We need a remote-control tarantula for the big toy chain we supply: furry, eight moving legs, eyes that light up, for children of 8 and over. They reopen our price every year, so this is a cheap toy and has to stay cheap, at 200,000 a year. The handset is settled: 38 kHz infrared, with only a forward and a back button. The child must still be able to get the spider out of a corner, so let it turn round inside a 400 mm circle. The handset should work from 5 m, whichever way the spider faces.

It plays on smooth indoor floors, at 0.25 m/s or better on fresh cells. All the legs should rock as it goes, neighbours opposite ways, at least 3 beats a second. A child will hold a leg while it runs, and that mustn't break anything. Someone will also lean on its back, so allow 50 N there. To suit the shelf box, keep it within 200 mm across the legs, 180 mm long and 55 mm high. Keep it under 120 g with cells, because it will fall off tables. It runs on two AAA cells, 3 V and about 1.1 W. You should need a screwdriver to reach the cells, and the screw must stay with its cover. It has to pass EN 71 and EN IEC 62115.

We're a toy moulder with a hand assembly line. Our moulds open straight, and I'll only pay for side-moving tool parts where there is no way round them. The people on the line push, snap, solder and drive screws. They don't adjust or shim anything.

**Design reasoning**

**Does it have to walk?**

The brief asks for 0.25 m/s and 3 leg beats a second. If the legs carried the toy, it would advance 83 mm a beat, so each of two alternating sets of feet would sweep 42 mm on the ground. A leg of about 70 mm reach would have to swing 17 degrees each way, and lift as well. That is two motions for each of eight legs, in a cheap toy. So the spider rolls, and the legs only rock, with their feet just off the floor.

Two buttons must give a straight run and a way to turn. A second motor would steer, but it adds 17 g to an estimated 110 g. That makes 127 g before its gears, which is over the limit, and the chain would pay for a second gear train. I use one reversible motor and let its own torque steer. The front wheels sit on a carrier that swivels between two stops. The vertical drive shaft runs along the swivel axis, and the driven wheel stands 6.9 mm to one side. Shaft torque and floor thrust both turn the carrier the same way: forward against the straight-ahead stop, in reverse against the other.

The swivel angle follows from the 400 mm circle. The wheelbase is 57 mm. At 45 degrees the middle of the rear axle runs on a radius of 57 / tan 45 = 57 mm, and the outer front foot sweeps a circle of at most 357 mm. At 30 degrees the radius is 99 mm and the circle about 424 mm, which fails.

**Motor and gears**

A 130-size can motor gives 0.7 mN m at 9,600 rpm on 3 V. The wheel is 12.5 mm across, so 0.25 m/s needs 382 rpm. I choose 8:24, 9:24 and 9:24, which is 21.3 to 1, followed by two 1:1 meshes. That gives 450 rpm and 0.29 m/s.

With 65 per cent assumed for five moulded meshes, the wheel has 0.7 x 21.3 x 0.65 = 9.7 mN m. It can use little of that. If the centre of mass lies 24 mm ahead of the rear axle, as I estimate, the driven wheel carries about 0.23 N and its rubber slips at about 1.2 mN m. The rest is there for the legs.

The motor is 15.1 mm high over its flats. Above the gearbox floor the thorax has only about 10 mm inside, so the motor goes in the abdomen. The stack there runs upward from the floor: cells, bay roof at 23.6 mm, motor to 38.7, clamp to 39.8, board to 41.5, and infrared receiver under a red dome that tops out at 49.7. The motor points forward and turns a crown gear, which makes the drive upright. Spur gears of module 0.5 then lead through the waist to the main shaft.

**Eight legs from one crank**

A crank for each leg would mean eight more gears or links. Instead, one eccentric with a throw of 1.3 mm moves one slotted slide from side to side. Each leg turns on an upright post and has a tail whose pin sits in a slanted slot. The slants alternate, so neighbours swing against each other, 5 degrees each way. At a front foot, 81 mm out, that is 7 mm each way. A 15:33 pair takes the crank off the third gear at 46.9 to 1, or 3.4 beats a second.

A held leg must not stop or break the drive, so each tail is a thin leaf spring of about 20 N mm a radian. With the leg pushed to its 7.5 degree stop and the crank at the opposite end, the leaf bends by 12.5 degrees, or 0.22 rad. That is 4.4 N mm, or just over 0.4 N on a pin 10 mm out. Eight such legs, at 0.5 N each, ask 4 N x 1.3 mm = 5.2 mN m of the crank, and 2.4 mN m of the third gear before losses.

This settles the limbs' material. They are polypropylene, which takes the bending in tail and neck. Each is one moulding, cored from below by a groove, and flocked afterwards. The two palps are fixed.

**Under a child's hand**

With 50 N directly over the rear wheels and shared evenly, each idler takes 25 N. It stands 2.1 mm outside the blade that backs its 1.5 mm pin: 25 x 2.1 / 0.331 mm³ = 159 MPa, which steel carries. All 50 N on one idler makes it 317 MPa, so the pin's steel must yield above that. At the front, 25 N on each wheel acts 2.3 mm from the middle of an ear. On a 2 mm axle that gives 73 MPa. The axle snaps into forks from below, so load only presses it home. The shells are ABS, 1.2 mm thick on the back and 1.3 mm below. How they take the load needs a test.

The dome stands highest. Fixed under the shell, it would have only 44 mm² of glue against a push, and the line doesn't glue. So it stands on two 2 mm feet, which pass through the receiver board to the motor clamp, and the upper shell closes over its flange. 50 N on both feet is 8 MPa. The motor hands it to the bay's roof 4.3 mm inside each wall. Spread evenly over the can's 20 mm, that is 25 x 4.3 / 4.03 mm³ = 27 MPa. But the feet stand 4.3 mm from the can's front end, so the roof takes most there and isn't shown to hold: the clamp's share must be worked out, and the roof thickened if need be. Two of the six eyes are a press fit and hold their insert in the shell. If a finger pushes it in, it meets the lamp after 0.4 mm.

**Making it**

At 200,000 a year every plastic piece is injection moulded. Shells, battery cover and motor clamp are ABS. Gears, wheels, carrier, wheel guard, slide and gearbox plates are acetal, because they slide or run on steel pins. Dome and eyes are red polycarbonate. Walls, bosses and limbs are drafted for moulds that open straight. The drive wheel is the exception: its tyre groove needs two side jaws. Whether a lower bead could strip from a straight mould must be settled before they are paid for.

Five pins and axles are bought to ISO 2338. The 2 x 22 axle and the 1.5 x 18 idler pin are longer than is usual at their diameters, so they may have to be cut to order. The main shaft needs a shoulder for each pressed gear, so it is to be cold headed and knurled; the knurls aren't in the model yet. The cell contacts are stamped from spring strip. Motor, switch, lamp, receiver, plugs, screws and the O-ring that serves as a tyre are bought.

**One open tray for the line**

Everything with a wire stays in the lower shell. The lamp sits in the nose of the gearbox deck and shines up into a light pipe, and its leads lie in clips along the deck and lid. No lead crosses a moving joint, and none goes to the upper shell.

Contacts, nut and switch go in first, then palps, legs, slide and deck. The gears are loaded from above and the lid is screwed on. The carrier enters from below, the well gear is pressed on against the shaft's top, and the axle snaps in with its wheels. The wheel guard is pressed on under them. Crown gear, motor, clamp and board follow, and the leads are soldered and plugged while all is open, except that the lamp's are soldered to it before the deck goes in. The dome is set over the receiver, and the eye insert is pressed into the upper shell. The upper shell closes with four screws, and two pressed pegs hold the tail end. No step adjusts or shims anything; a pilot build must show that the crown gear's mesh, with 0.15 mm under the pinion's teeth, allows that.

For new cells, one screw frees the cover. Its 1.4 mm waist hangs in a 1.7 mm hole that the 2 mm thread cannot fall through. It runs in a steel nut, so repeated use does not wear a plastic thread.

**Against the brief**

- Width: met, 178 mm with both front legs pushed to their widest.
- Length: met, about 155 mm. Height: met, 49.7 mm.
- Mass: 110 g estimated, to be weighed.
- Falls off tables: not shown; drop tests must cover legs, palps and battery cover.
- Speed: 0.29 m/s calculated on fresh cells, to be tested.
- Turning circle: met by geometry, at most 357 mm.
- Leg beat: 3.4 a second calculated, to be tested. Neighbours opposed: met.
- Held leg: about 2 per cent strain in the leaf estimated, to be tested.
- 50 N on the back: pins and axle carry it when it is shared evenly; shells, the screws that hold the rear pin's blade, and one-sided loads to be tested. The dome's feet carry a push on the dome when both share it; the bay's roof isn't yet shown to. Both are also to be tested.
- Supply: two AAA cells, met. At 0.35 A the power is 3 x 0.35 = 1.05 W, to be measured.
- Cover: met, screwdriver needed and screw captive.
- 5 m range all round: to be tested. The crown of the receiver's lens stands only 0.5 mm above the fur, so low angles are the doubtful ones.
- EN 71 and EN IEC 62115: to be tested.
- Price: not costed.

I accept some weak spots. The spider backs round one way only. One lightly loaded wheel drives it, and the palps' tips clear the floor by about 2.5 mm, so it is no toy for carpet. Play in a hub (0.1 mm over 7.3 mm) lets a hind foot droop by 1.3 mm. Dust still gets into the wheel well. In an open well a child's hair could wind round the driven wheel and its axle, and that I don't accept: a guard plate under the carrier turns with the wheels, covers the axle and the gear on the upright shaft, and leaves 0.4 mm round the tyre. The drive wheel's own teeth stand about 2 mm out below the plate. They and the tyre can still pick up a hair from the floor and carry it up to the gear, so before release a trial with loose hair must show that none winds up and that the guard stays on. The switch is rated at 0.5 A and sees about 1.3 A for the 40 ms of a start. That stays open: a stall draws as much until the board's fuse opens, so a switch rated for it must replace this one. There is no brake: when the signal ends, gear friction stops it.

design.py (build123d, millimetres) builds the pieces and their assembly, and ends with product, the parts list, where each made piece names the folder of its shop programs. Its other words: bodies: what moves as one, the first standing still; joins: how the copies of a body hold; joints: a tree, each at 0 in the pose drawn; flexible: thin and springy; stops: copies that meet at the end of a range; loops: pins that close a linkage; couples: gears, screws, belts and cables; rolls: how it runs on the floor; cables: drawn only; order: each copy with the way it comes from, and how far; show: about six seconds of the product at work; along: threaded on before the wire is fixed; yearly: how many are made in a year; spec: the ratings, loads, sizes and flows of such a product; drives: what moves each axis. Part 1 of 3:

FILE: design.py
"""Infrared toy . One motor drives a wheel on a swivelling carrier and, through a crank and a slotted slide, rocks the eight legs.
X runs forward from the tail, Y to the spider's left, Z up from the floor."""
import functools
import math
from bisect import bisect
from itertools import accumulate

from build123d import *


# ---- Hull. Its rows, and the limbs', are sizes over the flock; the brown mouldings lie the pile's height inside them
WALL, BACK_WALL = 1.3, 1.2  # belly and back
FLOCK, BELLY_IN = 0.4, 0.7  # the pile's height, and by how much the coat overhangs the grey belly
DRAFT, LEAST_DRAFT = 0.75, 0.6  # degrees, on bosses and ribs
SKIN_DRAFT = 1.5
HULL = [  # x, half width, top, bottom
    (3.6, 3, 25, 19.5), (5, 8, 28, 16), (8, 13.2, 31.6, 12.5), (15, 19.5, 37.2, 8.8), (25, 24, 42.8, 5.4), (36, 25.6, 46.5, 3.4), (46, 24.6, 47.7, 3.2),
    (56, 21.3, 46.2, 4.5), (64, 17, 42.2, 6.9), (68.5, 14.4, 38.6, 8), (71.5, 13.5, 34.8, 8.3), (73.6, 14.1, 31.1, 8.2), (78, 17.2, 31.2, 7), (85, 19.8, 31.4, 5.5), (93, 20.6, 31.7, 5),
    (101, 19.4, 31.8, 5.4), (109, 15.7, 31.4, 7), (114, 12, 29.8, 9), (116.2, 9.6, 27.8, 10.6), (117.2, 6.5, 24.5, 12.3)]
FULLNESS = [(0, 2.05, 2.1), (50, 2.2, 2.1), (64, 2.2, 2.1), (78, 2.7, 2.4), (104, 2.7, 2.4), (118, 2.3, 2.3)]  # x, back, belly: 2 is an ellipse
SEAM = [(-60, 22), (58, 22), (76, 11), (104, 11), (113, 16), (180, 16)]  # x, z of the joint between the shells
SEAM_GAP = 0.1
LIP, LIP_H, LIP_T, LIP_PLAY = (9, 56), 1.5, 1.2, 0.15  # stands inside the back's rim, from x to x
SEAM_PEGS, SEAM_PEG_D, SEAM_PEG_L = [(19, 14), (19, -14)], 2.5, 5  # hold the abdomen shut
SEAM_OVERLAP = 1.2  # each skin's widest line lies so far beyond the seam
JAW_X, JAW_Y, JAW_R, JAW_TOP, JAW_BOTTOM = 118.2, 4.5, 5.9, 26.8, 10.3
NUB_X, NUB_R, NUB_TOP, NUB_BOTTOM = 5.2, 3.7, 31.3, 14.2
DOME_X, DOME_D, DOME_SEAT, DOME_SHOULDER, DOME_TOP, DOME_FLANGE_D = 45.5, 12.8, 44.6, 47, 49.7, 15
DOME_FEET, DOME_FOOT_D = [(1.5, 6.2), (1.5, -6.2)], 2  # from the dome's axis; they stand on the motor clamp's rails
EYE_D, EYE_PITCH, EYE_ROWS = 1.5, 3.1, [(108.5, 31.7), (112, 30.9)]  # rows: x, top
EYE_SEAT, EYE_PLATE = 27.8, (107.3, 113.6, 3.9)
HAIR_LENGTH, HAIR_WIDTH, HAIR_DEPTH = 5, 0.65, 0.22  # grooves of the belly's texture
LABEL = (44, 55.5, 14, 0.2)  # smooth field on the cover: from x, to x, half width, depth
FLANK_HAIRS = (15.2, 17, 18.8, 20.6)  # heights of the rows between cover and seam

# ---- Screws, thread-forming; each grips 2.3 diameters or more
SCREW_D, SCREW_L, NOSE_SCREW_L, SCREW_HEAD_D, SCREW_HEAD_H = 2, 6, 8, 3.8, 1.66
PILOT_D, CLEAR_D, BOSS_D, SINK_D = 1.6, 2.3, 4, 4.3
CASE_SCREWS = [(x, side * y) for x, y in ((68.3, 8.5), (109.8, 6.5)) for side in (1, -1)]
CASE_SEAT, CASE_BOSS_D, CASE_SPIGOT = 12.1, 6.3, 1
TAIL_SCREW_X, TAIL_SEAT = 10, 12.3
# The cover's M2 screw is captive: its thread is turned once through the cover's narrow hole, and its waist then hangs there. It runs in a steel nut
WAIST_D, WAIST_L, CAPTIVE_D, NUT_Z, NUT_FLATS, NUT_H = 1.4, 3.5, 1.7, 16.2, 4, 1.6
NUT_POST_D, NUT_POST_Z = 3, TAIL_SEAT + SCREW_L + 0.5  # a post of the back ends just over the screw's tip and keeps the nut in its pocket
WAIST_RIB_Y, WAIST_RIB_T = 5.6, 1.1  # two ribs carry the abdomen across the waist
RING_AT, RING_D, RING_HOLE_D, RING_BOTTOM = (67.6, -2), 5.6, 1.8, 7  # ring boss under the waist

# ---- Battery cover, idlers, cells and switch
FLOOR_Z, COVER_FRONT, COVER_GAP = 13.5, 63.5, 0.15
COVER_RIM = FLOOR_Z - COVER_GAP / 3
TONGUE_W, TONGUE_L, TONGUE_Z = 9.8, 2.2, 9.4  # it lies between the waist's ribs
COVER_LUGS = (20, 24, 0.9, 14.3)  # enter the cell bay and keep the idlers square: from x, to x, thickness, top
IDLER_X, IDLER_Y, IDLER_D, IDLER_W, IDLER_SLOT = 36, 7.8, 11.5, 2.8, (12.6, 3.6)
IDLER_PIN_L, CRADLE_Y, KEEPER_Z, KEEPER_T, KEEPER_HALF = 18, 4.4, 10.2, 1.4, 5.7
KEEPER_SCREWS = [(IDLER_X + way * 4.2, 0) for way in (1, -1)]
CELL_D, CELL_L, CELL_NUB_D, CELL_NUB_L = 10.3, 44.3, 3.7, 1.2  # IEC R03 (AAA), 10.5 x 44.5 at most
CELL_X, CELL_Y, CELL_Z, CELL_RIBS = 14.8, 5.4, 17, (24, 50)
CELL_SEAT_D, CRADLE_IN = 10.6, 3.5
THIN = 1.1  # inner walls and ribs
STRIP, STRIP_R = 0.25, 1  # contacts' strip and bend radius
CONTACT_W, CONTACT_FOOT, LEAF_W, LEAF_SLIT, LEAF_REACH, BARB = 9, 14.6, 2.8, 0.6, 1.5, 0.4
LEAF_ANGLE, LEAF_RETURN, LEAF_NOSE, TAG_W, TAG_H, SHOULDER_W, SHOULDER_H = 16.5, 50, 1.5, 3.2, 5.6, 0.5, 2.5
TAG_HOLE_D, FINGER_W, STRIP_SLOT = 1, 0.5, 0.35
LEAF_PRELOAD = 0.8  # leaf, header and prongs give 2.7 N a mm together: 2.2 N on a cell, and 1.1 N on the shortest, 43.5 long
BAY_REAR, BAY_FRONT, BAY_HALF, BAY_TOP = CELL_X - LEAF_REACH, CELL_X + CELL_L + LEAF_REACH, 10.9, 22.5  # takes two R03 cells
ROOF_Z = BAY_TOP + THIN
TAG_HOLE_Y = ROOF_Z - CELL_Z + TAG_H - TAG_W / 2  # above the cell's axis
SWITCH_X, SWITCH_Y, SWITCH_WINDOW, SWITCH_FIELD = 39, -18.6, (7.2, 3.2), (21, 3.8)
SWITCH_L, SWITCH_W, SWITCH_H, SWITCH_TRAVEL, SWITCH_PITCH, LEVER = 8.5, 3.7, 3.5, 2, 2.5, (2, 1.5, 5)
SWITCH_Z = FLOOR_Z + THIN + SWITCH_H

# ---- Wheel carrier
WELL_X, WELL_D, WELL_RIM_Z, WELL_TOP = 93, 24, 5.2, 14.5
WHEEL_D, TYRE_BORE, TYRE_CORD, TYRE_Y, AXLE_D = 12.5, 9, 1.5, 6.9, 2
AXLE_L = 22  # the well's wall stops the axle before it can slide out of either ear
AXLE_Z = WHEEL_D / 2
EAR_Y, EAR_T, EAR_HALF, ROLLER_W = 8.5, 1.4, 4.2, 2.4
CARRIER_D, CARRIER_Z, CUP_D, CUP_Z = 20.8, 12.9, 11.6, 10.4
EAR_R, EAR_THROAT = 2.6, 1.7  # the ears are forks; the axle snaps in from below, and the floor presses it home
COLLAR_D, THRUST_D, LUG_W = 5, 7, 2.4
GUARD_D, GUARD_Z, GUARD_GAP, GUARD_PEGS, GUARD_PEG_D, GUARD_PEG_L = 26, 3.8, 0.4, [(7.5, 0), (-7.5, 0)], 2, 5
GUARD_WINDOWS = [  # radius about the axle, y from, to: drive wheel, its teeth and bead, roller, ears
    (WHEEL_D / 2, 4.55, 7.65), (5.15, 3.55, EAR_Y), (WHEEL_D / 2, -EAR_Y, -5.8), (3.2, EAR_Y, EAR_Y + EAR_T), (3.2, -EAR_Y - EAR_T, -EAR_Y)]
SWIVEL = 45  # between the stops: in reverse the spider backs at 0.2 m/s, on an arc of 57 mm radius
RUN, PLAY, AIR, PRESS = 0.1, 0.1, 0.15, 0.05  # on the diameter of running, locating, loose and pressed bores

# ---- Gear train: 8:24, 9:24, 9:24, 24:24, 16:16 is 21.3 to 1 at the wheel; 15:33 makes it 46.9 to 1 at the crank
# With their bearings' play taken up, the spur meshes keep a contact ratio of 1.2 or more
MODULE, PRESSURE, BACKLASH, SHIFT = 0.5, 20, 0.12, 0.4  # the pinions' shift, in modules
STUB = 0.8  # addendum of a gear that runs on face teeth, in modules
ON_CROWN, PINION, WHEEL = (STUB, 1.25, BACKLASH / 2), (0.9, 1.35, 0.03), (1.1, 1.2, 0.05)  # tooth forms: addendum and dedendum in modules, and thinning for backlash
MAIN_FORM, CRANK_FORM = (1, 1.35, BACKLASH / 2), (1.1, 1.35, BACKLASH / 2)
MOTOR_TEETH, BIG_TEETH, SMALL_TEETH, TAKEOFF_TEETH, CRANK_TEETH, WELL_TEETH = 8, 24, 9, 15, 33, 16
THIRD_X = WELL_X - MODULE * BIG_TEETH
SECOND_X = THIRD_X - MODULE * (SMALL_TEETH + BIG_TEETH) / 2
CROWN_X = SECOND_X - MODULE * (SMALL_TEETH + BIG_TEETH) / 2
REDUCTION = BIG_TEETH / MOTOR_TEETH * (BIG_TEETH / SMALL_TEETH) ** 2
PIN_D, PIN_L, CROWN_PIN_L, PIN_FLOOR, HUB_D = 1.5, 8, 12, 0.8, 3.3
SHAFT_D, SHAFT_END_D, SHAFT_L = 2, 1.5, 18  # each gear is pressed up to a shoulder
FACE, GAP = 1.8, 0.2  # the gears' width, and the air between their levels
WELL_GEAR_Z, END_PLAY = 9.7, 0.15
GATE_RING, STUB_RELIEF, GATE_FLAT = 0.3, 0.5, 0.35  # the spur gears' gate stubs run in reliefs of the pieces above them; the crown's stands on a flat
TAIL_Z, SLIDE_Z, DECK_Z, PLATE = 15.85, 17.25, 18.8, 1.2  # levels in the thorax
CRANK_Z = DECK_Z + PLATE + GAP
MAIN_Z = CRANK_Z + FACE + GAP
SECOND_Z = MAIN_Z + FACE + GAP
THIRD_SEAT, MAIN_SEAT = CRANK_Z + 1.4, MAIN_Z - PLAY + STUB_RELIEF
LID_Z, LID_T, LID_BOSS = SECOND_Z + FACE + GAP, 1, 0.3  # the boss lengthens the main shaft's bearing
CROWN_Z, CROWN_RING, WHEEL_RING = LID_Z + LID_T + GAP, (5.8, 6.75), (3.85, 4.7)  # rings: radii of the face teeth
DECK_SCREWS, NOSE_SCREW, LID_SCREWS, CLAMP_SCREWS = [(80.4, 6.7), (80.4, -6.7)], (107, 0), [(57.5, 13.6), (57.5, -13.6)], [(47, 13.6), (47, -13.6)]
DECK = [(62, 5.5), (71.5, 5.5), (73.4, 10.3), (83.6, 15.7), (93, 16.7), (102.2, 15.4), (109, 12.2), (109, 9.4), (106.8, 8.2), (106.8, 3.2), (114.2, 2.5)]  # left half
# The lamp's two leads are pressed side by side into clips: x, y, heading, length
LAMP_WIRE, CLIP_T, CLIP_H = 0.6, 0.9, 1.5  # 32 AWG
DECK_CLIPS, LID_CLIP = [(68.4, 3.9, 0, 4.4), (80.6, 11.9, 5, 2), (89, 12.1, 0, 3), (99, 10.4, -30, 2)], (57.8, 9.7, 0, 2.5)
WIRE_SLOT = [(105.8, 4.8), (107.4, 4)]  # here they dive under the deck: middle and end
LID_R, LID_STRIP, LID_WAIST = 10.2, 5.5, 82  # the hood ends ahead of the deck screws' heads

# ---- Motor, size 130, and receiver
MOTOR_X, MOTOR_D, MOTOR_FLATS, MOTOR_L, MOTOR_CAP = 51.3, 20.1, 15.1, 25, 5
MOTOR_SHAFT_D, MOTOR_SHAFT_L, MOTOR_BOSS_D, MOTOR_BOSS_H, MOTOR_TAB_Y, MOTOR_TAB_L, PINION_L = 2, 9, 6.1, 1.6, 6.6, 3, 4
MOTOR_Z = ROOF_Z + MOTOR_FLATS / 2
CLAMP_REAR, CLAMP_NOSE_Z = 32, 34.3
CLAMP_TOP = ROOF_Z + MOTOR_FLATS + THIN
BOARD_Z, BOARD_T = CLAMP_TOP + 0.9, 0.8  # on rails, which leave room for clipped leads
BOARD = [(30, 7), (33, 10.5), (51, 10.5), (58.3, 5.5)]  # left half
BOARD_SCREW, BOARD_HOLE_D, BOARD_PEGS, PEG_D = (55.3, 0), 2.2, [(33.5, 6.2), (33.5, -6.2)], 1.5
SOCKETS = {"Power": (4, (35, 0), -90), "Lamp": (2, (42, 7.6), 180)}  # ways, place, turn
SOCKET_PITCH, SOCKET_DEPTH, SOCKET_H = 1.2, 4.5, 1.4  # Molex Pico-EZmate
LAMP_X, LAMP_D, LAMP_H, LAMP_FLANGE, LEAD_PITCH = 111.8, 3, 5.16, (3.8, 1), 2.54
LAMP_Z = DECK_Z - LAMP_FLANGE[1]
# The receiver lies on its back in the dome, so that its lens stands above the shell and is seen from all sides
RECEIVER, RECEIVER_Z, LENS_R, LENS_IN, LEAD_W, LEAD_T, LEAD_HOLE_D = (6.95, 5, 2.8), 43.4, 2, 2.5, 0.5, 0.3, 0.9  # Vishay Minicast
RECEIVER_X = DOME_X - 3.7
RECEIVER_PINS_X = RECEIVER_X + RECEIVER[0] + 0.85

# ---- Leg drive
THROW, ECCENTRIC_D, TAIL_PIN_D, TAIL_T, SLIDE_T = 1.3, 6.4, 2, 1.25, 1.4
POST_D, LEG_HUB_D, NECK_W, NECK_Z, NECK_H, NECK_FLARE = 2.5, 4.3, 3.6, 11.3, 4.4, 0.6
GUIDES, GUIDE_D = [(88.8, 11), (88.8, -11)], 2
SLIDE = [(67.1, 3.6), (69.6, 5), (72.6, 5.6), (75.5, 2.7), (82.9, 2.7), (82.9, 6.4), (86.8, 8.6), (86.8, 13.3), (88.8, 14.9), (90.8, 13.3), (90.8, 10.6), (95.8, 10.6), (97.6, 6.6), (102, 6.6), (104.6, 2.4)]  # left half
BEAT, SWING, SWING_STOP = 5, 7, 7.5  # degrees each way: by the crank, with all play, and by hand until the neck meets its notch
# Each tail is a leaf spring of 20 N mm a radian, so that a leg can be held or pushed to its notch wherever the crank stands:
# the pin then bears 0.5 N and the leaf 2 per cent of strain at most. Beyond the notch the polypropylene leg itself bends
TAILS = {  # elbow, pin, the leaf's thickness, and the way that the leg turns as the slide goes left
    "first": ((97.8, 12.9), (101.5, 3), 1, 1), "second": ((96.8, 15.2), (93, 6.7), 1, -1),
    "third": ((80.6, 12.6), (86, 3.7), 1, 1), "fourth": ((76.7, 5.7), (70, 2.6), 0.75, -1)}

# ---- Limbs of the left side: pivot, heading from straight ahead, and rows along the limb
# of reach, height, slope, depth, offset to the side, width
LIMB_WALL, LIMB_SIDE_WALL, LIMB_FULLNESS = 1.3, 2, 2.25
LIMBS = {
    "first": ((101.5, 13.3), 68, [
        (6.5, 11.7, 0, 6.5, 0.5, 7.5), (9, 12, 20, 9, 0.7, 9.2), (12, 15, 52, 9, 0.9, 9.4), (14.3, 21, 74, 9, 1.1, 9.6), (15.7, 27, 76, 9, 1.1, 9.8),
        (17.8, 32, 55, 9, 0.5, 10.2), (21.5, 34.7, 15, 9, -0.8, 10.1), (26, 34.8, -12, 9.5, -2.3, 10.5), (33, 31.6, -31, 9.5, -4.3, 10.1), (40.5, 26.5, -33, 8.8, -5.4, 9.7),
        (45, 23.6, -33, 9.5, -6, 10.3), (51, 19.4, -36, 8.5, -7.2, 9.4), (56, 15.6, -36, 9.3, -8.2, 9.8), (62, 11.2, -34, 8.2, -9.4, 9.3), (66, 8.8, -23, 7, -10.3, 8.2),
        (70.5, 7.7, -6, 8, -11.1, 10), (75, 7.2, -2, 7.3, -11.6, 9.9), (79, 7.1, 0, 5.6, -12.1, 7), (80.8, 7.1, 0, 3.2, -12.4, 3.8), (81.3, 7.1, 0, 1.4, -12.5, 1.6)]),
    "second": ((93, 15.5), 90, [
        (5.9, 11.3, 0, 6.5, 0, 7.5), (7.9, 11.6, 20, 9, 0.1, 8.9), (10, 14.5, 55, 8.6, 0.2, 9.1), (10.9, 20, 81, 8.6, 0.3, 9.2), (12, 26.5, 77, 8.6, 0.5, 9.3),
        (14.2, 32.3, 58, 8.6, 0.6, 9.1), (18.2, 35.8, 25, 8.6, 0.6, 8.9), (23.7, 36.8, 0, 9, 0.4, 9.5), (28.7, 35.7, -22, 8.6, 0.1, 8.8), (32.7, 33.7, -35, 7.9, -0.1, 8),
        (37.2, 29.8, -47, 9.2, -0.6, 9), (40.7, 25.6, -50, 9.5, -1.2, 9.3), (44.7, 21, -52, 8.6, -2, 8.8), (48.2, 16.5, -52, 9.3, -2.5, 9.1), (52.2, 12, -42, 8.8, -3.3, 8.6),
        (56.2, 9.4, -22, 7.3, -3.9, 7.4), (60.7, 8.5, -5, 7.8, -4.3, 9.1), (64.7, 8.2, 0, 7, -4.6, 8.8), (68.2, 8.2, 0, 5.5, -4.8, 6.6), (69.9, 8.2, 0, 3.2, -4.9, 3.6),
        (70.4, 8.2, 0, 1.4, -4.9, 1.6)]),
    "third": ((84.3, 13.3), 110, [
        (6.8, 11, 0, 6.5, -0.5, 7.5), (8.7, 11.3, 20, 9, -0.5, 9), (10.8, 14.3, 55, 8.6, -0.6, 9.1), (12.3, 20, 72, 8.6, -0.5, 9.1), (14.7, 25.8, 65, 8.6, -0.5, 9.1),
        (17.8, 31.2, 52, 8.6, -0.5, 9.1), (22, 34.8, 30, 8.4, -0.4, 8.7), (28, 36.5, 3, 9, -0.5, 9.4), (32.5, 35.9, -18, 8.8, -0.5, 9.2), (36.3, 34.2, -33, 8, -1.3, 8.1),
        (40.5, 30.8, -43, 9.3, -2.2, 9.8), (43.7, 27.6, -46, 9.8, -2.5, 10.3), (48.5, 22.3, -52, 8.6, -3, 9.2), (52, 17.4, -56, 9.2, -3.3, 9.3), (55, 12.6, -52, 8.8, -3.6, 8.8),
        (58, 9, -32, 7.6, -3.6, 8.4), (62, 7.4, -8, 7.9, -3.4, 10), (65.5, 7.1, 0, 7.3, -3, 9.5), (69.1, 7.1, 0, 5.6, -2.7, 7), (70.8, 7.1, 0, 3.2, -2.5, 3.8),
        (71.3, 7.1, 0, 1.4, -2.4, 1.6)]),
    "fourth": ((77, 9.5), 131, [
        (9.2, 11.3, 0, 6.5, -0.7, 6.8), (11.4, 11.7, 20, 9, -1, 8.2), (14.2, 15, 55, 9, -1.4, 9), (16.2, 21.6, 75, 9, -1.4, 9.3), (17.9, 28.7, 76, 9, -1.3, 9.5),
        (20.5, 35.3, 58, 9, -0.7, 10.2), (24.8, 39.3, 25, 9, 0.4, 10.1), (30, 40.3, -3, 9, 1.1, 9.8), (37.5, 37.8, -27, 8.2, 1.8, 8.4), (45, 33.6, -32, 9.5, 2.1, 10.1),
        (49.5, 30.5, -38, 8.4, 2.8, 8.9), (55, 25.8, -40, 9.3, 3, 9.4), (61, 21.5, -38, 9.7, 3.1, 9.9), (67, 16.7, -39, 8.6, 4.2, 9.3), (74, 11.3, -36, 8.8, 5, 10.2),
        (79.5, 8.3, -22, 7.2, 5.4, 9.1), (85, 7.2, -7, 8.2, 5.7, 11.1), (89, 6.6, -4, 7, 5.7, 10.1), (92.9, 6.4, 0, 5.2, 5.9, 7.2), (94.7, 6.4, 0, 3, 6.1, 3.8),
        (95.2, 6.4, 0, 1.4, 6.1, 1.6)]),
    "palp": ((106.6, 11), 0, [
        (2.2, 11.8, 0, 4, 4.6, 5), (4.4, 12.4, 20, 8, 4.8, 8.4), (7.4, 15, 44, 9, 6.2, 10.6), (11.9, 20.4, 50, 8.8, 8.7, 8.8), (16.4, 25.2, 42, 8.8, 9.1, 8.9),
        (21.2, 27.5, 0, 8.6, 8.6, 9.8), (25.7, 25.6, -42, 8.2, 6.8, 9.6), (29.4, 21.4, -53, 9, 5.3, 10.7), (33.4, 16, -54, 8, 3.1, 10.2), (37, 11.1, -53, 8.6, 0.9, 11.3),
        (40, 7.7, -40, 7.2, -0.5, 10.4), (43.2, 5.8, -21, 6.6, -2.5, 10.3), (46.7, 5, -8, 5.2, -4, 7.4), (48.5, 4.8, 0, 3, -4.7, 4), (49, 4.8, 0, 1.4, -4.9, 1.6)])}
JOINTS = {"first": (21, 31, 40.5, 51, 66), "second": (18, 32.7, 44.7, 56.2), "third": (22, 36.3, 48.5, 58), "fourth": (24.5, 37.5, 49.5, 67, 79.5), "palp": (17.5, 26.5, 33.4, 40)}  # creases between segments, by reach
CREASE_DEPTH, CREASE_WIDTH = 0.6, 1.4
LEGS = list(TAILS)
PALP_NECK_ANGLE, PALP_NECK_L, PALP_FACE = 55, 8.8, 5.7  # the neck's heading and length, and the root face's distance from the pivot
PALP_NECK_W, PALP_NECK_H = 4.1, 5.5  # the palps take the knocks
SIDES = {"Left": 1, "Right": -1}
ON_Z = Align.CENTER, Align.CENTER, Align.MIN
UNDER_Z = Align.CENTER, Align.CENTER, Align.MAX


# ================================================================ Curves and skins

def curve(xs, ys):
    """A smooth function through the points that never overshoots them."""
    rates = [(d - c) / (b - a) for a, b, c, d in zip(xs, xs[1:], ys, ys[1:])]
    slopes = [rates[0], *(2 * p * q / (p + q) if p * q > 0 else 0 for p, q in zip(rates, rates[1:])), rates[-1]]

    def value(x):
        x = min(max(x, xs[0]), xs[-1])
        k = min(bisect(xs, x), len(xs) - 1) - 1
        h = xs[k + 1] - xs[k]
        t = (x - xs[k]) / h
        return (1 + 2 * t) * (1 - t) ** 2 * ys[k] + t * (1 - t) ** 2 * h * slopes[k] + t * t * (3 - 2 * t) * ys[k + 1] + t * t * (t - 1) * h * slopes[k + 1]
    return value


def curves(rows):
    """Each column of a table as a function of the first."""
    first, *others = zip(*rows)
    return [curve(first, column) for column in others]


def evenly(point, start, end, count):
    """The values between start and end at which point() takes even steps."""
    fine = [start + (end - start) * k / 600 for k in range(601)]
    points = [point(t) for t in fine]
    run = [0, *accumulate(math.dist(a, b) for a, b in zip(points, points[1:]))]
    along = curve(run, fine)
    return [along(run[-1] * k / (count - 1)) for k in range(count)]


def arch(place, half, high, fullness, lean, count=13):
    """Half a rounded section from rim to rim. place(across, up) takes across from -1 to 1 and up from 0 to 1; the flanks lean in by that share of the half width."""
    def spot(turn):
        up = abs(math.sin(turn)) ** (2 / fullness) if 1e-9 < turn < math.pi - 1e-9 else 0
        return (1 - lean * up) * math.copysign(abs(math.cos(turn)) ** (2 / fullness), math.cos(turn)), up
    points = [place(*spot(t)) for t in evenly(lambda t: (spot(t)[0] * half, spot(t)[1] * high), 0, math.pi, count)]
    step = (points[1] - points[0]).length
    ways = [(place(side * (1 - lean * 0.01), 0.01) - place(side, 0)).normalized() * side * step for side in (1, -1)]
    return Edge.make_spline(points, ways, parameters=list(range(count)), scale=False)


def closed(edge):
    return Wire([edge, Edge.make_line(edge @ 1, edge @ 0)])


def seam_z(x):
    (x0, z0), (x1, z1) = SEAM[(k := bisect([p[0] for p in SEAM], x)) - 1:k + 1]
    return z0 + (z1 - z0) * (x - x0) / (x1 - x0)


hull_width, hull_top, hull_bottom = curves(HULL)
back_fullness, belly_fullness = curves(FULLNESS)


def hull_row(x, side, inset=0):
    """The back (side 1) or the belly (-1) at x, so far under the moulding's skin: half width, height of the widest line, depth, fullness, lean."""
    def inside(outline):
        deep = inset + FLOCK * (side > 0)
        return min(outline(x + deep * k / 8) - deep * math.sqrt(1 - (k / 8) ** 2) for k in range(-8, 9))
    mid = sum(seam_z(x + k / 2) for k in range(-8, 9)) / 17 - side * (SEAM_OVERLAP + inset / 2)
    half = inside(hull_width) - BELLY_IN * (side < 0)
    high = inside(hull_top) - mid if side > 0 else inside(lambda at: -hull_bottom(at)) + mid
    return half, mid, high, (back_fullness if side > 0 else belly_fullness)(x), math.tan(math.radians(SKIN_DRAFT)) * high / half


@functools.cache
def hull(side, inset=0):
    """The back or the belly as one solid, from tail to face."""
    sections, deep = [], inset + FLOCK * (side > 0)
    for x in evenly(lambda x: (x, hull_width(x), hull_top(x) * (side > 0)), HULL[0][0] + deep, HULL[-1][0] - deep, 46 if inset else 68):
        half, mid, high, fullness, lean = hull_row(x, side, inset)
        sections.append(closed(arch(lambda across, up: Vector(x, half * across, mid + side * high * up), half, high, fullness, lean)))
    return Solid.make_loft(sections)


def belly_point(x, y):
    half, mid, high, fullness, lean = hull_row(x, -1)
    up = 1
    for _ in range(4):
        up = max(1 - abs(y / half / (1 - lean * up)) ** fullness, 0) ** (1 / fullness)
    return Vector(x, y, mid - high * up)


def flank_y(x, z, side, inset=0):
    """Half the width of the back or the belly at that height."""
    half, mid, high, fullness, lean = hull_row(x, side, inset)
    up = min(abs(z - mid) / high, 1)
    return half * (1 - lean * up) * (1 - up ** fullness) ** (1 / fullness)


def prism(profile, reach=150):
    """A side profile of (x, z), drawn out to both sides."""
    return Solid.extrude(Face(Wire.make_polygon([(x, -reach, z) for x, z in profile])), (0, 2 * reach, 0))


def under_seam(lift=0):
    return prism([*((x, z + lift) for x, z in SEAM), (SEAM[-1][0], -60), (SEAM[0][0], -60)])


def lobe(x, y, radius, base, tip):
    """Half an egg that stands or hangs on its base."""
    turns = [math.radians(15 * k) for k in range(7)]
    way = math.copysign(1, tip - base)
    flank = Edge.make_spline([(radius * math.cos(t) ** 0.85 if t < turns[-1] else 0, 0, base + (tip - base) * math.sin(t)) for t in turns], [(-0.04, 0, way), (-1, 0, 0)])
    half = Face(Wire([flank, Edge.make_line((0, 0, tip), (0, 0, base)), Edge.make_line((0, 0, base), (radius, 0, base))]))
    return Solid.revolve(half, 360, Axis.Z).moved(Location((x, y, 0), 180 if x > WELL_X else 0))


def jaws(side, inset=0):
    tip = (JAW_TOP - FLOCK if side > 0 else JAW_BOTTOM) - side * inset
    return [lobe(JAW_X, y, JAW_R - 1.5 * inset - (FLOCK if side > 0 else BELLY_IN), seam_z(JAW_X) - side * (0.5 + inset / 4), tip) for y in (JAW_Y, -JAW_Y)]


def nub(side):
    return lobe(NUB_X, 0, NUB_R - FLOCK, seam_z(NUB_X) - side * 0.5, NUB_TOP - FLOCK if side > 0 else NUB_BOTTOM)


def limb_rows(name):
    """A limb's rows as it is moulded, under its flock; the pile thins out over the tip."""
    def bare(size):
        return size - 2 * FLOCK * min((size / 4) ** 2, 1)
    return [(reach, height, slope, bare(depth), offset, bare(width)) for reach, height, slope, depth, offset, width in LIMBS[name][2]]


@functools.cache
def limb_stations(name, step=2.2):
    """Even stations along a limb: the middle of each section, and the way from there to its back, as (reach, height)."""
    rows = limb_rows(name)
    run = [0, *accumulate(math.dist(a[:2], b[:2]) for a, b in zip(rows, rows[1:]))]
    lifts = [(-depth / 2 * math.sin(math.radians(slope)), depth / 2 * math.cos(math.radians(slope))) for _, _, slope, depth, _, _ in rows]
    lines = curves([(s, r[0] + u, r[1] + z, r[0] - u, r[1] - z) for s, r, (u, z) in zip(run, rows, lifts)])
    spots = [[line(s) for line in lines] for s in evenly(lambda s: [line(s) for line in lines], 0, run[-1], round(run[-1] / step))]
    return [(((a + c) / 2, (b + d) / 2), ((a - c) / 2, (b - d) / 2)) for a, b, c, d in spots]


def limb_plan(name):
    """Offset and width by reach. Both go by the plan alone, so that the limb leaves its mould upward."""
    offset, width = curves([(r[0], r[4], r[5]) for r in limb_rows(name)])
    return offset, lambda u: width(u) + CREASE_DEPTH * (0.2 - sum(math.exp(-((u - joint) / CREASE_WIDTH / 1.2) ** 2) for joint in JOINTS[name]))


def limb_sections(name, step):
    offset, width = limb_plan(name)
    stations = limb_stations(name, step)
    height = curve(*zip(*(middle for middle, _ in stations)))
    for (u, z), (du, dz) in stations:
        high = math.hypot(du, dz)
        back = 1 - CREASE_DEPTH / high * sum(math.exp(-(math.dist((u, z), (joint, height(joint))) / CREASE_WIDTH) ** 2) for joint in JOINTS[name])

        def place(across, up, way):
            lift = up * (back if way > 0 else -1)
            reach = u + lift * du
            return Vector(reach, offset(reach) + way * across * width(reach) / 2, z + lift * dz)
        lean = math.tan(math.radians(SKIN_DRAFT)) * min(high / dz, 4)
        yield Wire([arch(functools.partial(place, way=way), width(u) / 2, high, LIMB_FULLNESS, lean, 9) for way in (1, -1)])


@functools.cache
def limb_skin(name):
    """The first spacing of sections that gives a skin without ripples."""
    for step in (1.25, 1.2, 1.3, 1.15, 1.35):
        sections = list(limb_sections(name, step))
        skin = Solid.make_loft(sections)
        if skin.area < 1.006 * Solid.make_loft(sections, ruled=True).area:
            return skin


@functools.cache
def limb_groove(name):
    """The channel that cores a limb from below."""
    offset, width = limb_plan(name)
    rows = limb_rows(name)
    first, last = rows[0][0] + (1.8 if name in LEGS else 4), rows[-1][0] - 2.8
    line = [(u + du * (share := 1 - LIMB_WALL / math.hypot(du, dz)), z + dz * share) for (u, z), (du, dz) in limb_stations(name)]
    roof = curve(*zip(*[p for k, p in enumerate(line) if all(p[0] > q[0] + 0.2 for q in line[:k])]))

    def fade(u):
        return 1 - min(max(min(u - first, last - u), 0) / 2.5, 1)

    def half_width(u):
        return 0.7 + max(width(u) / 2 - LIMB_SIDE_WALL - 0.7, 0) * (1 - fade(u) ** 2.5)

    def top(u):
        return roof(u) - 1.2 * fade(u) ** 2
    sections = []
    for u in evenly(lambda u: (u, top(u), 2 * half_width(u)), first, last, round((last - first) / 1.8)):
        half, y = half_width(u), offset(u)
        high = half * min(math.hypot(1, roof(u + 0.5) - roof(u - 0.5)), 1.8)
        spring = top(u) - high
        crown = arch(lambda across, up: Vector(u, y + half * across, spring + high * up), half, high, 2.2, 0.03, 7)
        flare = half + (spring + 3) * math.tan(math.radians(1))
        corners = [crown @ 1, Vector(u, y - flare, -3), Vector(u, y + flare, -3), crown @ 0]
        sections.append(Wire([crown, *(Edge.make_line(a, b) for a, b in zip(corners, corners[1:]))]))
    return Solid.make_loft(sections)


def limb_place(name, side):
    (x, y), heading = LIMBS[name][:2]
    return Location((x, side * y, 0), side * heading)


# ================================================================ Features

def both_sides(half):
    """An outline from its left half."""
    return [*half, *((x, -y) for x, y in reversed(half))]


def boss(places, d, root, tip, mode=Mode.ADD, draft=DRAFT):
    """Round posts or holes from the height root to the height tip, d across at the tip."""
    height = abs(tip - root)
    radii = (d / 2 + height * math.tan(math.radians(draft)), d / 2)
    with Locations(*[(x, y, min(root, tip)) for x, y in places]):
        if draft:
            Cone(*(radii if tip > root else radii[::-1]), height, align=ON_Z, mode=mode)
        else:
            Cylinder(d / 2, height, align=ON_Z, mode=mode)


def bore(places, d, z0, z1):
    boss(places, d, z0, z1, Mode.SUBTRACT, draft=0)


def lead_in(places, d, z, way, size=0.25):
    """Chamfers the mouths of holes that run up (way 1) or down (-1) from the height z."""
    boss(places, d - 0.2, z - way * 0.1, z + way * (size + 0.1), Mode.SUBTRACT, draft=45)


def stub_relief(places, d, z):
    """Room in the thrust face at the height z for the stub that a ring gate leaves round the bore d of the gear below."""
    boss(places, d + 2 * (GATE_RING + GAP), z, z + STUB_RELIEF, Mode.SUBTRACT)


def post(places, d, root, tip, draft, point=0.4):
    """Upright posts with a lead-in."""
    boss(places, d, root, tip - point, draft=draft)
    boss(places, d - 2 * point, tip - point, tip, draft=45)


def pilot(places, mouth, depth, mode=Mode.SUBTRACT):
    """Drafted holes for thread-forming screws, from the height mouth up, or down if the depth is negative."""
    narrowing = 2 * (abs(depth) - SCREW_L / 3) * math.tan(math.radians(LEAST_DRAFT))
    boss(places, PILOT_D - narrowing, mouth - math.copysign(0.2, depth), mouth + depth, mode, LEAST_DRAFT)


def block(x0, x1, y0, y1, root, tip, draft=DRAFT):
    """A drafted block from the height root to the height tip, with these sizes at the tip."""
    height = abs(tip - root)
    more = height * math.tan(math.radians(draft))
    long, wide = abs(x1 - x0), abs(y1 - y0)
    wedge = Solid.make_wedge(long + 2 * more, height, wide + 2 * more, more, more, long + more, wide + more)
    return Pos((x0 + x1) / 2, (y0 + y1) / 2, root) * Rot(X=90 if tip > root else -90) * Pos(-long / 2 - more, 0, -wide / 2 - more) * wedge


def rib(*sizes, mode=Mode.ADD, draft=DRAFT):
    add(block(*sizes, draft), mode=mode)


def pocket(*sizes, draft=DRAFT):
    rib(*sizes, mode=Mode.SUBTRACT, draft=draft)


def clip(x, y, heading, length, z):
    """Two lugs on the height z that grip the lamp's leads."""
    for side in SIDES.values():
        add(Location((x, y, 0), heading) * block(-length / 2, length / 2, side * (LAMP_WIRE + 0.02), side * (LAMP_WIRE + 0.02 + CLIP_T), z, z + CLIP_H))


def hair(point, normal, along, length=HAIR_LENGTH):
    """One V groove of the belly's texture."""
    wide, long = 2 * HAIR_WIDTH, 1.3 * length
    wedge = Solid.make_wedge(long, 2 * HAIR_DEPTH, wide, 0.3 * length, wide / 2, length, wide / 2)
    place = Plane(point, x_dir=along - normal * along.dot(normal), z_dir=normal).location
    return place * Rot(X=-90) * Pos(-long / 2, -HAIR_DEPTH, -wide / 2) * wedge


def belly_hair(x, y, heading, length=HAIR_LENGTH):
    dx, dy = (belly_point(x + a, y + b) - belly_point(x - a, y - b) for a, b in ((0.3, 0), (0, 0.3)))
    return hair(belly_point(x, y), dy.cross(dx).normalized(), dx * math.cos(heading) + dy * math.sin(heading), length)


def cover_hairs():
    """Staggered rows that flow from the tail to the waist, round the slots, the screw and the label field."""
    for row in range(-9, 10):
        for k in range(9):
            x = 12.5 + 6.7 * k + 2.8 * (row * 0.38 % 1)
            x, length = (x, HAIR_LENGTH) if k < 7 else (59, HAIR_LENGTH * 0.9)
            y = row * 0.09 * hull_width(x)
            crowded = k == 8 or k == 0 and (row % 2 or abs(y) < 3)
            on_slot = abs(x - IDLER_X) < 9 and abs(abs(y) - IDLER_Y) < 2.5 or abs(x - SWITCH_X) < SWITCH_FIELD[0] / 2 + 2.8 and abs(y - SWITCH_Y) < 2.6
            on_label = LABEL[0] - 2.8 < x < LABEL[1] + 2.8 and abs(y) < LABEL[2] + 1.2
            if not (crowded or on_slot or on_label or 54 < x < 59) and belly_point(x, y).Z < FLOOR_Z - 1.2:
                yield belly_hair(x, y, math.atan(row * 0.09 * (hull_width(x + 0.5) - hull_width(x - 0.5))), length)


def flank_hairs():
    """Staggered rows along the abdomen, between the cover and the seam."""
    for row, z in enumerate(FLANK_HAIRS):
        for x in (11 + 6.7 * k + 3.3 * (row % 2) for k in range(9)):
            if z < seam_z(x + HAIR_LENGTH / 2) - 0.9:
                for side in SIDES.values():
                    point, ahead, behind, above = (Vector(x + a, side * flank_y(x + a, z + b, -1), z + b) for a, b in ((0, 0), (0.3, 0), (-0.3, 0), (0, 0.1)))
                    yield hair(point, (above - point).cross(ahead - behind).normalized() * side, ahead - behind)


def lobe_hairs(x, y, radius, tip, headings, length):
    """Rays from the tip of a lobe that hangs under the seam."""
    depth = seam_z(x) + 0.5 - tip
    for turn in map(math.radians, headings):
        out = Vector(math.cos(turn), math.sin(turn), 0)
        a, b, c = (Vector(x, y, tip + depth) + out * radius * math.cos(t) ** 0.85 - Vector(0, 0, depth * math.sin(t)) for t in (0.85, 0.9, 0.95))
        along = (a - c).normalized()
        yield hair(b, (out - along * out.dot(along)).normalized(), along, length)


def chest_hairs():
    """Rays round the well, out to the waist and the face, and on each jaw and the tail's nub."""
    for k in range(60):
        turn = math.radians(6 * k + 3)
        rear = math.cos(turn) < 0
        for radius, length in ((15.7, 3.4), (20.2, 3.6), (25.6, 4.4)) if rear else ((15.7, 3.4), (19.6, 2.4)):
            x, y = WELL_X + radius * math.cos(turn), radius * math.sin(turn)
            clear = all(math.dist((x, y), at) > d / 2 + length / 2 - 0.2 for at, d in [*((at, SINK_D) for at in CASE_SCREWS), (RING_AT, RING_D - 1.5)])
            if clear and abs(y) < hull_width(x) - 3.5:
                yield belly_hair(x, y, turn, length)
    for side in SIDES.values():
        yield from lobe_hairs(JAW_X, side * JAW_Y, JAW_R - BELLY_IN, JAW_BOTTOM, [side * a for a in range(-50, 101, 30)], 3)
    yield from lobe_hairs(NUB_X, 0, NUB_R - FLOCK, NUB_BOTTOM, (130, 180, 230), 3)


def seam_lip(side):
    """Rises from the belly's wall into the back's rim, along one flank of the abdomen."""
    seam, sections = seam_z(LIP[0]), []

    def rim(x):
        return flank_y(x, seam + LIP_H - 0.4, 1, BACK_WALL)
    for x in evenly(lambda x: (x, rim(x)), *LIP, 16):
        slope = rim(x + 0.5) - rim(x - 0.5)
        slant = math.hypot(1, slope)
        outline = [(2, FLOOR_Z + 0.3), (2, seam - 0.05), (0.03, seam - 0.05), (0, seam + LIP_H - 0.4), (-0.2, seam + LIP_H), (-LIP_T, seam + LIP_H), (-LIP_T - 0.16, FLOOR_Z + 0.3)]
        lean = math.tan(math.radians(DRAFT)) * (1 - 2 * (x - LIP[0]) / (LIP[1] - LIP[0]))  # drafts the ends
        sections.append(Wire.make_polygon([(x + lean * (z - seam), side * (rim(x) + lean * (z - seam) * slope + slant * (out - LIP_PLAY)), z) for out, z in outline]))
    return Solid.make_loft(sections)


def tooth_angle(teeth, shift, radius, thinned=BACKLASH / 2):
    """Half the angle that an involute tooth takes at that radius."""
    def involute(angle):
        return math.tan(angle) - angle
    pressure, pitch = math.radians(PRESSURE), MODULE * teeth / 2
    thick = MODULE * (math.pi / 2 + 2 * shift * math.tan(pressure)) - thinned
    return thick / 2 / pitch + involute(pressure) - involute(math.acos(min(pitch * math.cos(pressure) / radius, 1)))


def spur(teeth, z0, z1, shift, form, turn=0):
    """Involute teeth between two heights; with turn 0 a tooth points along X, with 0.5 a gap."""
    pitch, (addendum, dedendum, thinned) = MODULE * teeth / 2, form
    root, tip, base = pitch + MODULE * (shift - dedendum), pitch + MODULE * (shift + addendum), pitch * math.cos(math.radians(PRESSURE))
    foot = base if base > root + 0.1 else root

    def at(k, radius, side):
        angle = 2 * math.pi * (k + turn) / teeth + side * tooth_angle(teeth, shift, radius, thinned)
        return radius * math.cos(angle), radius * math.sin(angle)
    with BuildSketch(Plane.XY.offset(z0)) as outline:
        with BuildLine():
            for k in range(teeth):
                ThreePointArc(at(k, foot, -1), at(k, (foot + tip) / 2, -1), at(k, tip, -1))
                Line(at(k, tip, -1), at(k, tip, 1))
                ThreePointArc(at(k, tip, 1), at(k, (foot + tip) / 2, 1), at(k, foot, 1))
                Polyline(at(k, foot, 1), *([at(k, root, 1), at(k + 1, root, -1)] if foot > root else []), at(k + 1, foot, -1))
        make_face()
    extrude(outline.sketch, z1 - z0)


def face_root(mate, shift):
    """From a pinion's axis to the floor between the face teeth that it runs on."""
    return MODULE * (mate / 2 + shift + STUB + 0.3)


def face_teeth(teeth, mate, shift, ring, z):
    """Crown teeth that stand on the height z, a gap on each axis. At each radius a tooth is the rack that fits the pinion there."""
    root, sections = face_root(mate, shift), []
    for radius in ring:
        rolling = radius * mate / teeth
        slope = math.tan(math.acos(MODULE * mate / 2 * math.cos(math.radians(PRESSURE)) / rolling))
        half = math.pi * radius / teeth - rolling * tooth_angle(mate, shift, rolling) - BACKLASH / 2
        tip = max(MODULE * (mate / 2 + shift - 0.9), rolling - (half - 0.13) / slope)
        low, high = min(half + (root - rolling) * slope, 0.42 * 2 * math.pi * radius / teeth), half + (tip - rolling) * slope
        sections.append(Wire.make_polygon([(radius, -low, -0.02), (radius, low, -0.02), (radius, high, root - tip), (radius, -high, root - tip)]))
    with Locations((0, 0, z)), PolarLocations(0, teeth, 180 / teeth):
        add(Solid.make_loft(sections, ruled=True))


def leg_windows(side_of_seam):
    """The notches through which the limbs' necks leave a shell. A leg's is a fan, and stops it; a palp is held."""
    for name in LIMBS:
        if name in LEGS:
            half, high, air, turns = NECK_W / 2 - 0.05 * side_of_seam, NECK_H, 0.3, (SWING_STOP, -SWING_STOP)
        else:
            half, high, air, turns = (PALP_NECK_W + PLAY) / 2 + 0.03 * (side_of_seam < 0), PALP_NECK_H, PLAY, [PALP_NECK_ANGLE]
        root, tip = (NECK_Z - 6, NECK_Z + high + air) if side_of_seam > 0 else (NECK_Z + 7, NECK_Z - air)
        for side in SIDES.values():
            for turn in turns:
                yield limb_place(name, side) * Rot(Z=side * turn) * block(LEG_HUB_D / 2, 9, -half, half, root, tip)

# ================================================================ Shells

def make_upper_shell():
    seam = seam_z(SEAM_PEGS[0][0])
    with BuildPart() as inside:
        boss(CASE_SCREWS, BOSS_D, DOME_SEAT - 4, CASE_SEAT + PLATE, draft=LEAST_DRAFT)
        boss([(DOME_X, 0)], DOME_FLANGE_D + 0.4, DOME_TOP, DOME_SEAT)
        rib(EYE_PLATE[0], JAW_X - 2, -EYE_PLATE[2] - 1.2, EYE_PLATE[2] + 1.2, EYE_SEAT + 6, EYE_SEAT)
        rib(BAY_REAR - 0.4, BAY_REAR + 0.6, TAG_W / 2 + 0.5 - CELL_Y, CELL_Y - TAG_W / 2 - 0.5, DOME_SEAT, ROOF_Z + SHOULDER_H + PLAY)  # keeps the rear contacts down
        boss([(TAIL_SCREW_X, 0)], NUT_POST_D, DOME_SEAT, NUT_POST_Z)
        boss(SEAM_PEGS, SEAM_PEG_D + 0.5, DOME_SEAT, seam + SEAM_GAP)
        add(hull(1, BACK_WALL / 2).fuse(under_seam(-0.5)), mode=Mode.INTERSECT)
        boss(SEAM_PEGS, SEAM_PEG_D, seam + SEAM_GAP, seam - SEAM_PEG_L + 0.5, draft=LEAST_DRAFT)
        boss(SEAM_PEGS, SEAM_PEG_D - 1, seam - SEAM_PEG_L + 0.5, seam - SEAM_PEG_L, draft=45)
    with BuildPart() as shell:
        add([hull(1), *jaws(1), nub(1)])
        add(under_seam(SEAM_GAP), mode=Mode.SUBTRACT)
        add(hull(1, BACK_WALL), mode=Mode.SUBTRACT)
        add([*jaws(1, BACK_WALL), *leg_windows(1)], mode=Mode.SUBTRACT)
        add(inside.part)
        bore([(DOME_X, 0)], DOME_D + 2 * PLAY, DOME_SEAT - 1, DOME_TOP)
        eyes = [(x, k * EYE_PITCH) for x, _ in EYE_ROWS for k in (-1, 0, 1)]
        bore(eyes[:3:2], EYE_D - PRESS, EYE_SEAT - 1, EYE_SEAT + 6)  # these two hold the insert
        bore([eyes[1], *eyes[3:]], EYE_D + 2 * PLAY, EYE_SEAT - 1, EYE_SEAT + 6)
        pilot(CASE_SCREWS, CASE_SEAT + PLATE, 14.5)
        lead_in(CASE_SCREWS, PILOT_D, CASE_SEAT + PLATE, 1)
    return shell.part


def contact_windows():
    """Slots in the cell bay's roof, with room for each contact's leaf."""
    for x, way in ((BAY_REAR, 1), (BAY_FRONT, -1)):
        for y in (CELL_Y, -CELL_Y):
            for deep, wide in ((STRIP_SLOT, CONTACT_W + AIR), (LEAF_REACH + LEAF_PRELOAD + 0.3, LEAF_W + 1)):
                yield block(x, x + way * deep, y - wide / 2, y + wide / 2, BAY_TOP - 0.5, ROOF_Z + 0.5, 0)


def cell_cradles():
    """Ribs under the bay's roof, with a round seat for each cell."""
    seats = [Pos(CELL_X, y, CELL_Z) * Rot(Y=90) * Cylinder(CELL_SEAT_D / 2, CELL_L, align=ON_Z, mode=Mode.PRIVATE) for y in (CELL_Y, -CELL_Y)]
    for x in (CELL_X + CRADLE_IN, CELL_X + CELL_L - CRADLE_IN):
        yield block(x - 0.5, x + 0.5, -BAY_HALF - 0.5, BAY_HALF + 0.5, BAY_TOP + 0.2, CELL_Z + 2.2).cut(*seats)


def make_lower_shell():
    well, pivots = [(WELL_X, 0)], both_sides([limb[0] for limb in LIMBS.values()])
    ceiling, seam, tail = WELL_TOP + PLATE, seam_z(SEAM_PEGS[0][0]), [(TAIL_SCREW_X, 0)]
    with BuildPart() as inside:
        # floor, cell bay, motor cradle and switch pocket
        rib(0, COVER_FRONT, -30, 30, FLOOR_Z, FLOOR_Z + THIN, draft=0)
        rib(BAY_REAR - THIN, BAY_FRONT + THIN, -BAY_HALF - THIN, BAY_HALF + THIN, FLOOR_Z + 0.5, ROOF_Z, draft=LEAST_DRAFT)
        rib(BAY_FRONT + 0.5, COVER_FRONT - 0.2, -WAIST_RIB_Y, WAIST_RIB_Y, FLOOR_Z + 0.5, DECK_Z)
        rib(MOTOR_X + PLAY, MOTOR_X + PLAY + THIN, -8, 8, BAY_TOP, MOTOR_Z, draft=LEAST_DRAFT)
        rib(MOTOR_X - MOTOR_L - PLAY - THIN, MOTOR_X - MOTOR_L - PLAY, -4.8, 4.8, BAY_TOP, MOTOR_Z, draft=LEAST_DRAFT)
        with Locations((MOTOR_X - MOTOR_L / 2, 0, MOTOR_Z)):
            Cylinder((MOTOR_BOSS_D + PLAY) / 2, MOTOR_L + 6, rotation=(0, 90, 0), mode=Mode.SUBTRACT)
        rib(SWITCH_X - SWITCH_L / 2 - THIN, SWITCH_X + SWITCH_L / 2 + THIN, SWITCH_Y - 6, SWITCH_Y + SWITCH_W / 2 + THIN, FLOOR_Z + 0.5, SWITCH_Z - 1.3)
        boss(tail, NUT_FLATS + 2.8, FLOOR_Z + 0.5, NUT_Z + NUT_H + 0.6)
        boss(SEAM_PEGS, SEAM_PEG_D + 2 * THIN, FLOOR_Z + 0.5, seam)
        add([seam_lip(side) for side in SIDES.values()])
        boss(CLAMP_SCREWS, BOSS_D, FLOOR_Z + 0.5, ROOF_Z)
        boss(LID_SCREWS, BOSS_D, FLOOR_Z + 0.5, LID_Z)
        # ledge for the cover's tongue, waist ribs and bulkheads, well, posts and bosses in the thorax
        rib(COVER_FRONT, COVER_FRONT + TONGUE_L + 0.6, -WAIST_RIB_Y, WAIST_RIB_Y, 5, TONGUE_Z - 0.05)
        rib(TAILS["fourth"][1][0] - 0.5, TAILS["fourth"][1][0] + 0.5, -WAIST_RIB_Y, WAIST_RIB_Y, 5, ceiling)  # under the hind tails' pins
        for side in SIDES.values():
            rib(BAY_FRONT + 0.5, DECK_SCREWS[0][0] - 1, side * WAIST_RIB_Y - WAIST_RIB_T / 2, side * WAIST_RIB_Y + WAIST_RIB_T / 2, 5, TAIL_Z - 0.5)
            rib(BAY_FRONT + 0.5, COVER_FRONT + TONGUE_L, side * (WAIST_RIB_Y - WAIST_RIB_T / 2 + 0.15), side * (WAIST_RIB_Y + THIN), 5, DECK_Z - 0.3)
            rib(BAY_FRONT - 0.5, COVER_FRONT + THIN, side * WAIST_RIB_Y, side * 30, 5, FLOOR_Z + THIN + 0.4)
        boss(well, WELL_D + 2 * THIN - 0.2, 4, ceiling, draft=1)
        boss(well, THRUST_D + 0.4, WELL_TOP, SLIDE_Z - PLAY)
        boss(CASE_SCREWS, CASE_BOSS_D, 5, CASE_SEAT + PLATE + CASE_SPIGOT)
        boss([*DECK_SCREWS, NOSE_SCREW], BOSS_D, 5, DECK_Z)
        rib(LAMP_X - THIN / 2, LAMP_X + THIN / 2, -LAMP_D, LAMP_WIRE, 5, LAMP_Z - PLAY)  # stands under the lamp, between its leads
        boss(GUIDES, GUIDE_D + 1.2, 5, SLIDE_Z - PLAY)
        post(GUIDES, GUIDE_D, WELL_TOP, DECK_Z, 0, 0.3)
        boss(pivots, POST_D + 1.5, 5, NECK_Z - 0.05)
        post(pivots, POST_D - RUN, NECK_Z - 0.5, DECK_Z + PLATE, LEAST_DRAFT)  # the deck steadies them all
        add(hull(-1, WALL / 2).fuse(block(0, 130, -40, 40, 0, 40, 0) - under_seam(0.5)), mode=Mode.INTERSECT)
    with BuildPart() as hollows:
        rib(-5, COVER_FRONT - COVER_GAP / 2, -35, 35, 0, FLOOR_Z, draft=LEAST_DRAFT)  # the cover's place
        rib(BAY_REAR, BAY_FRONT, -BAY_HALF, BAY_HALF, FLOOR_Z - 1, BAY_TOP, draft=LEAST_DRAFT)
        add(list(contact_windows()))
        add(list(cell_cradles()), mode=Mode.SUBTRACT)
        rib(SWITCH_X - SWITCH_L / 2 - PLAY, SWITCH_X + SWITCH_L / 2 + PLAY, SWITCH_Y - SWITCH_W / 2 - PLAY, SWITCH_Y + SWITCH_W / 2 + PLAY, SWITCH_Z, SWITCH_Z - SWITCH_H)
        rib(SWITCH_X - 2.5, SWITCH_X + 2.5, SWITCH_Y - 1.25, SWITCH_Y + 1.25, FLOOR_Z - 1, SWITCH_Z - 1, draft=0)
        boss(well, WELL_D - 0.3, 2, WELL_TOP, draft=1)
        for turn, side in ((0, 1), (SWIVEL, -1)):  # the carrier's two stops
            add(Pos(WELL_X, 0) * Rot(Z=turn) * block(-WELL_D, -CARRIER_D / 2 - 0.25, side * LUG_W / 2, side * (LUG_W / 2 + 1.5), WELL_TOP + 1, CARRIER_Z + 0.1), mode=Mode.SUBTRACT)
        boss(well, COLLAR_D + RUN, WELL_TOP - 1, DECK_Z, draft=0)
        boss(well, COLLAR_D, WELL_TOP - 0.1, WELL_TOP + 0.35, draft=45)
        boss(CASE_SCREWS, SINK_D - 0.1, 4, CASE_SEAT)
        boss(CASE_SCREWS, CLEAR_D, CASE_SEAT - 1, CASE_SEAT + 2, draft=0)
        boss(CASE_SCREWS, BOSS_D + 2 * PLAY, CASE_SEAT + PLATE + CASE_SPIGOT + 0.1, CASE_SEAT + PLATE, draft=5)
        boss(tail, CLEAR_D, FLOOR_Z - 1, NUT_Z + 1, draft=0)
        with BuildSketch(Plane.XY.offset(NUT_Z)), Locations(*tail):
            RegularPolygon((NUT_FLATS - PRESS) / 2, 6, major_radius=False, rotation=30)
        extrude(amount=NUT_H + 1)
        boss(tail, NUT_FLATS - 0.4, NUT_Z + NUT_H + 0.7, NUT_Z + NUT_H, draft=45)
        narrowing = 2 * (seam - SEAM_PEG_L + 0.5 - FLOOR_Z - THIN) * math.tan(math.radians(LEAST_DRAFT))
        boss(SEAM_PEGS, SEAM_PEG_D - PRESS - narrowing, seam + 0.1, FLOOR_Z + THIN, draft=LEAST_DRAFT)
        boss(SEAM_PEGS, SEAM_PEG_D - 0.2, seam + 0.1, seam - 0.35, draft=45)
        for places, top, deep in ((CLAMP_SCREWS, ROOF_Z, 7), (LID_SCREWS, LID_Z, 10), ([*DECK_SCREWS, NOSE_SCREW], DECK_Z, 9.5)):
            pilot(places, top, -deep, Mode.ADD)
        boss([RING_AT], RING_HOLE_D, 4, TONGUE_Z + 1, draft=0)
    with BuildPart() as shell:
        add([hull(-1), *jaws(-1), nub(-1)])
        add(under_seam(), mode=Mode.INTERSECT)
        add([*chest_hairs(), *flank_hairs()], mode=Mode.SUBTRACT)
        boss(well, WELL_D + 2 * THIN, WELL_RIM_Z + 2.2, WELL_RIM_Z, draft=6)
        boss([RING_AT], RING_D, RING_BOTTOM + 2, RING_BOTTOM, draft=3)
        add([hull(-1, WALL), *jaws(-1, WALL), *leg_windows(-1)], mode=Mode.SUBTRACT)
        boss(both_sides([LIMBS["palp"][0]]), LEG_HUB_D + 0.3, DECK_Z, NECK_Z - 0.15, Mode.SUBTRACT)
        add(inside.part)
        add(hollows.part, mode=Mode.SUBTRACT)
    return shell.part


def make_battery_cover():
    rim, front, axle = COVER_RIM, COVER_FRONT - COVER_GAP, IDLER_D / 2
    tail = [(TAIL_SCREW_X, 0)]
    with BuildPart() as label:
        rib(LABEL[0], LABEL[1], -LABEL[2], LABEL[2], 0, rim, draft=0)
        rib(SWITCH_X - SWITCH_FIELD[0] / 2, SWITCH_X + SWITCH_FIELD[0] / 2, SWITCH_Y - SWITCH_FIELD[1] / 2, SWITCH_Y + SWITCH_FIELD[1] / 2, 0, rim - 0.6, draft=0)
        add(hull(-1, LABEL[3]), mode=Mode.SUBTRACT)
    with BuildPart() as inside:
        boss(tail, SINK_D + 2, 8, rim)
        for x in CELL_RIBS:
            rib(x - 0.45, x + 0.45, -CELL_Y - 3, CELL_Y + 3, 2, CELL_Z - CELL_SEAT_D / 2 - PLAY / 2)
        for y in (CRADLE_Y, -CRADLE_Y):
            rib(IDLER_X - 2, IDLER_X + 2, y - THIN / 2, y + THIN / 2, 2, axle + 2.4)
        boss(KEEPER_SCREWS, BOSS_D, 2, KEEPER_Z)
        x0, x1, thick, top = COVER_LUGS
        with BuildSketch(Plane.YZ.offset(x0)):
            Polygon((BAY_HALF + 0.1, 2), (BAY_HALF - 0.03, top - 0.35), (BAY_HALF - 0.35, top), (BAY_HALF - thick, top), (BAY_HALF - thick - 0.15, 2), align=None)
            mirror(about=Plane.YZ)
        extrude(amount=x1 - x0, dir=(1, 0, 0))
        rib(front - 1.8, front, -TONGUE_W / 2, TONGUE_W / 2, 2, TONGUE_Z + THIN, draft=0)
        add(hull(-1, WALL / 2), mode=Mode.INTERSECT)
    with BuildPart() as cover:
        add(hull(-1))
        rib(0, front, -35, 35, 0, rim, mode=Mode.INTERSECT, draft=0)
        add([hull(-1, WALL), label.part], mode=Mode.SUBTRACT)
        pocket(IDLER_X - 1, IDLER_X + 1, -IDLER_Y, IDLER_Y, rim, axle - PIN_D / 2 - PLAY)  # bed of the idlers' pin
        add(inside.part)
        with BuildSketch(Plane.XY.offset(TONGUE_Z)) as tongue:
            with Locations((front - 1, 0)):
                Rectangle(TONGUE_L + 1, TONGUE_W, align=(Align.MIN, Align.CENTER))
            chamfer(tongue.vertices().group_by(Axis.X)[-1], 0.6)
        extrude(amount=THIN)
        with BuildSketch(Plane.XZ) as fork:  # the pin drops in, and the keeper closes it
            with Locations((IDLER_X, axle)):
                Circle(half := PIN_D / 2 + PLAY / 2)
                Polygon((half, 0), (half, 1.8), (half + 0.4, 2.5), (-half - 0.4, 2.5), (-half, 1.8), (-half, 0), align=None)
        extrude(fork.sketch, CRADLE_Y + 1, both=True, mode=Mode.SUBTRACT)
        pilot(KEEPER_SCREWS, KEEPER_Z, KEEPER_T - SCREW_L - 0.5)
        with BuildSketch() as windows:
            with Locations((IDLER_X, IDLER_Y), (IDLER_X, -IDLER_Y)):
                RectangleRounded(*IDLER_SLOT, 0.9)
            with Locations((SWITCH_X, SWITCH_Y)):
                RectangleRounded(*SWITCH_WINDOW, 0.5)
        extrude(windows.sketch, FLOOR_Z, mode=Mode.SUBTRACT)
        boss(tail, SINK_D - 0.1, 6, TAIL_SEAT, Mode.SUBTRACT)
        bore(tail, CAPTIVE_D, TAIL_SEAT - 1, FLOOR_Z)
        add(list(cover_hairs()), mode=Mode.SUBTRACT)
    return cover.part
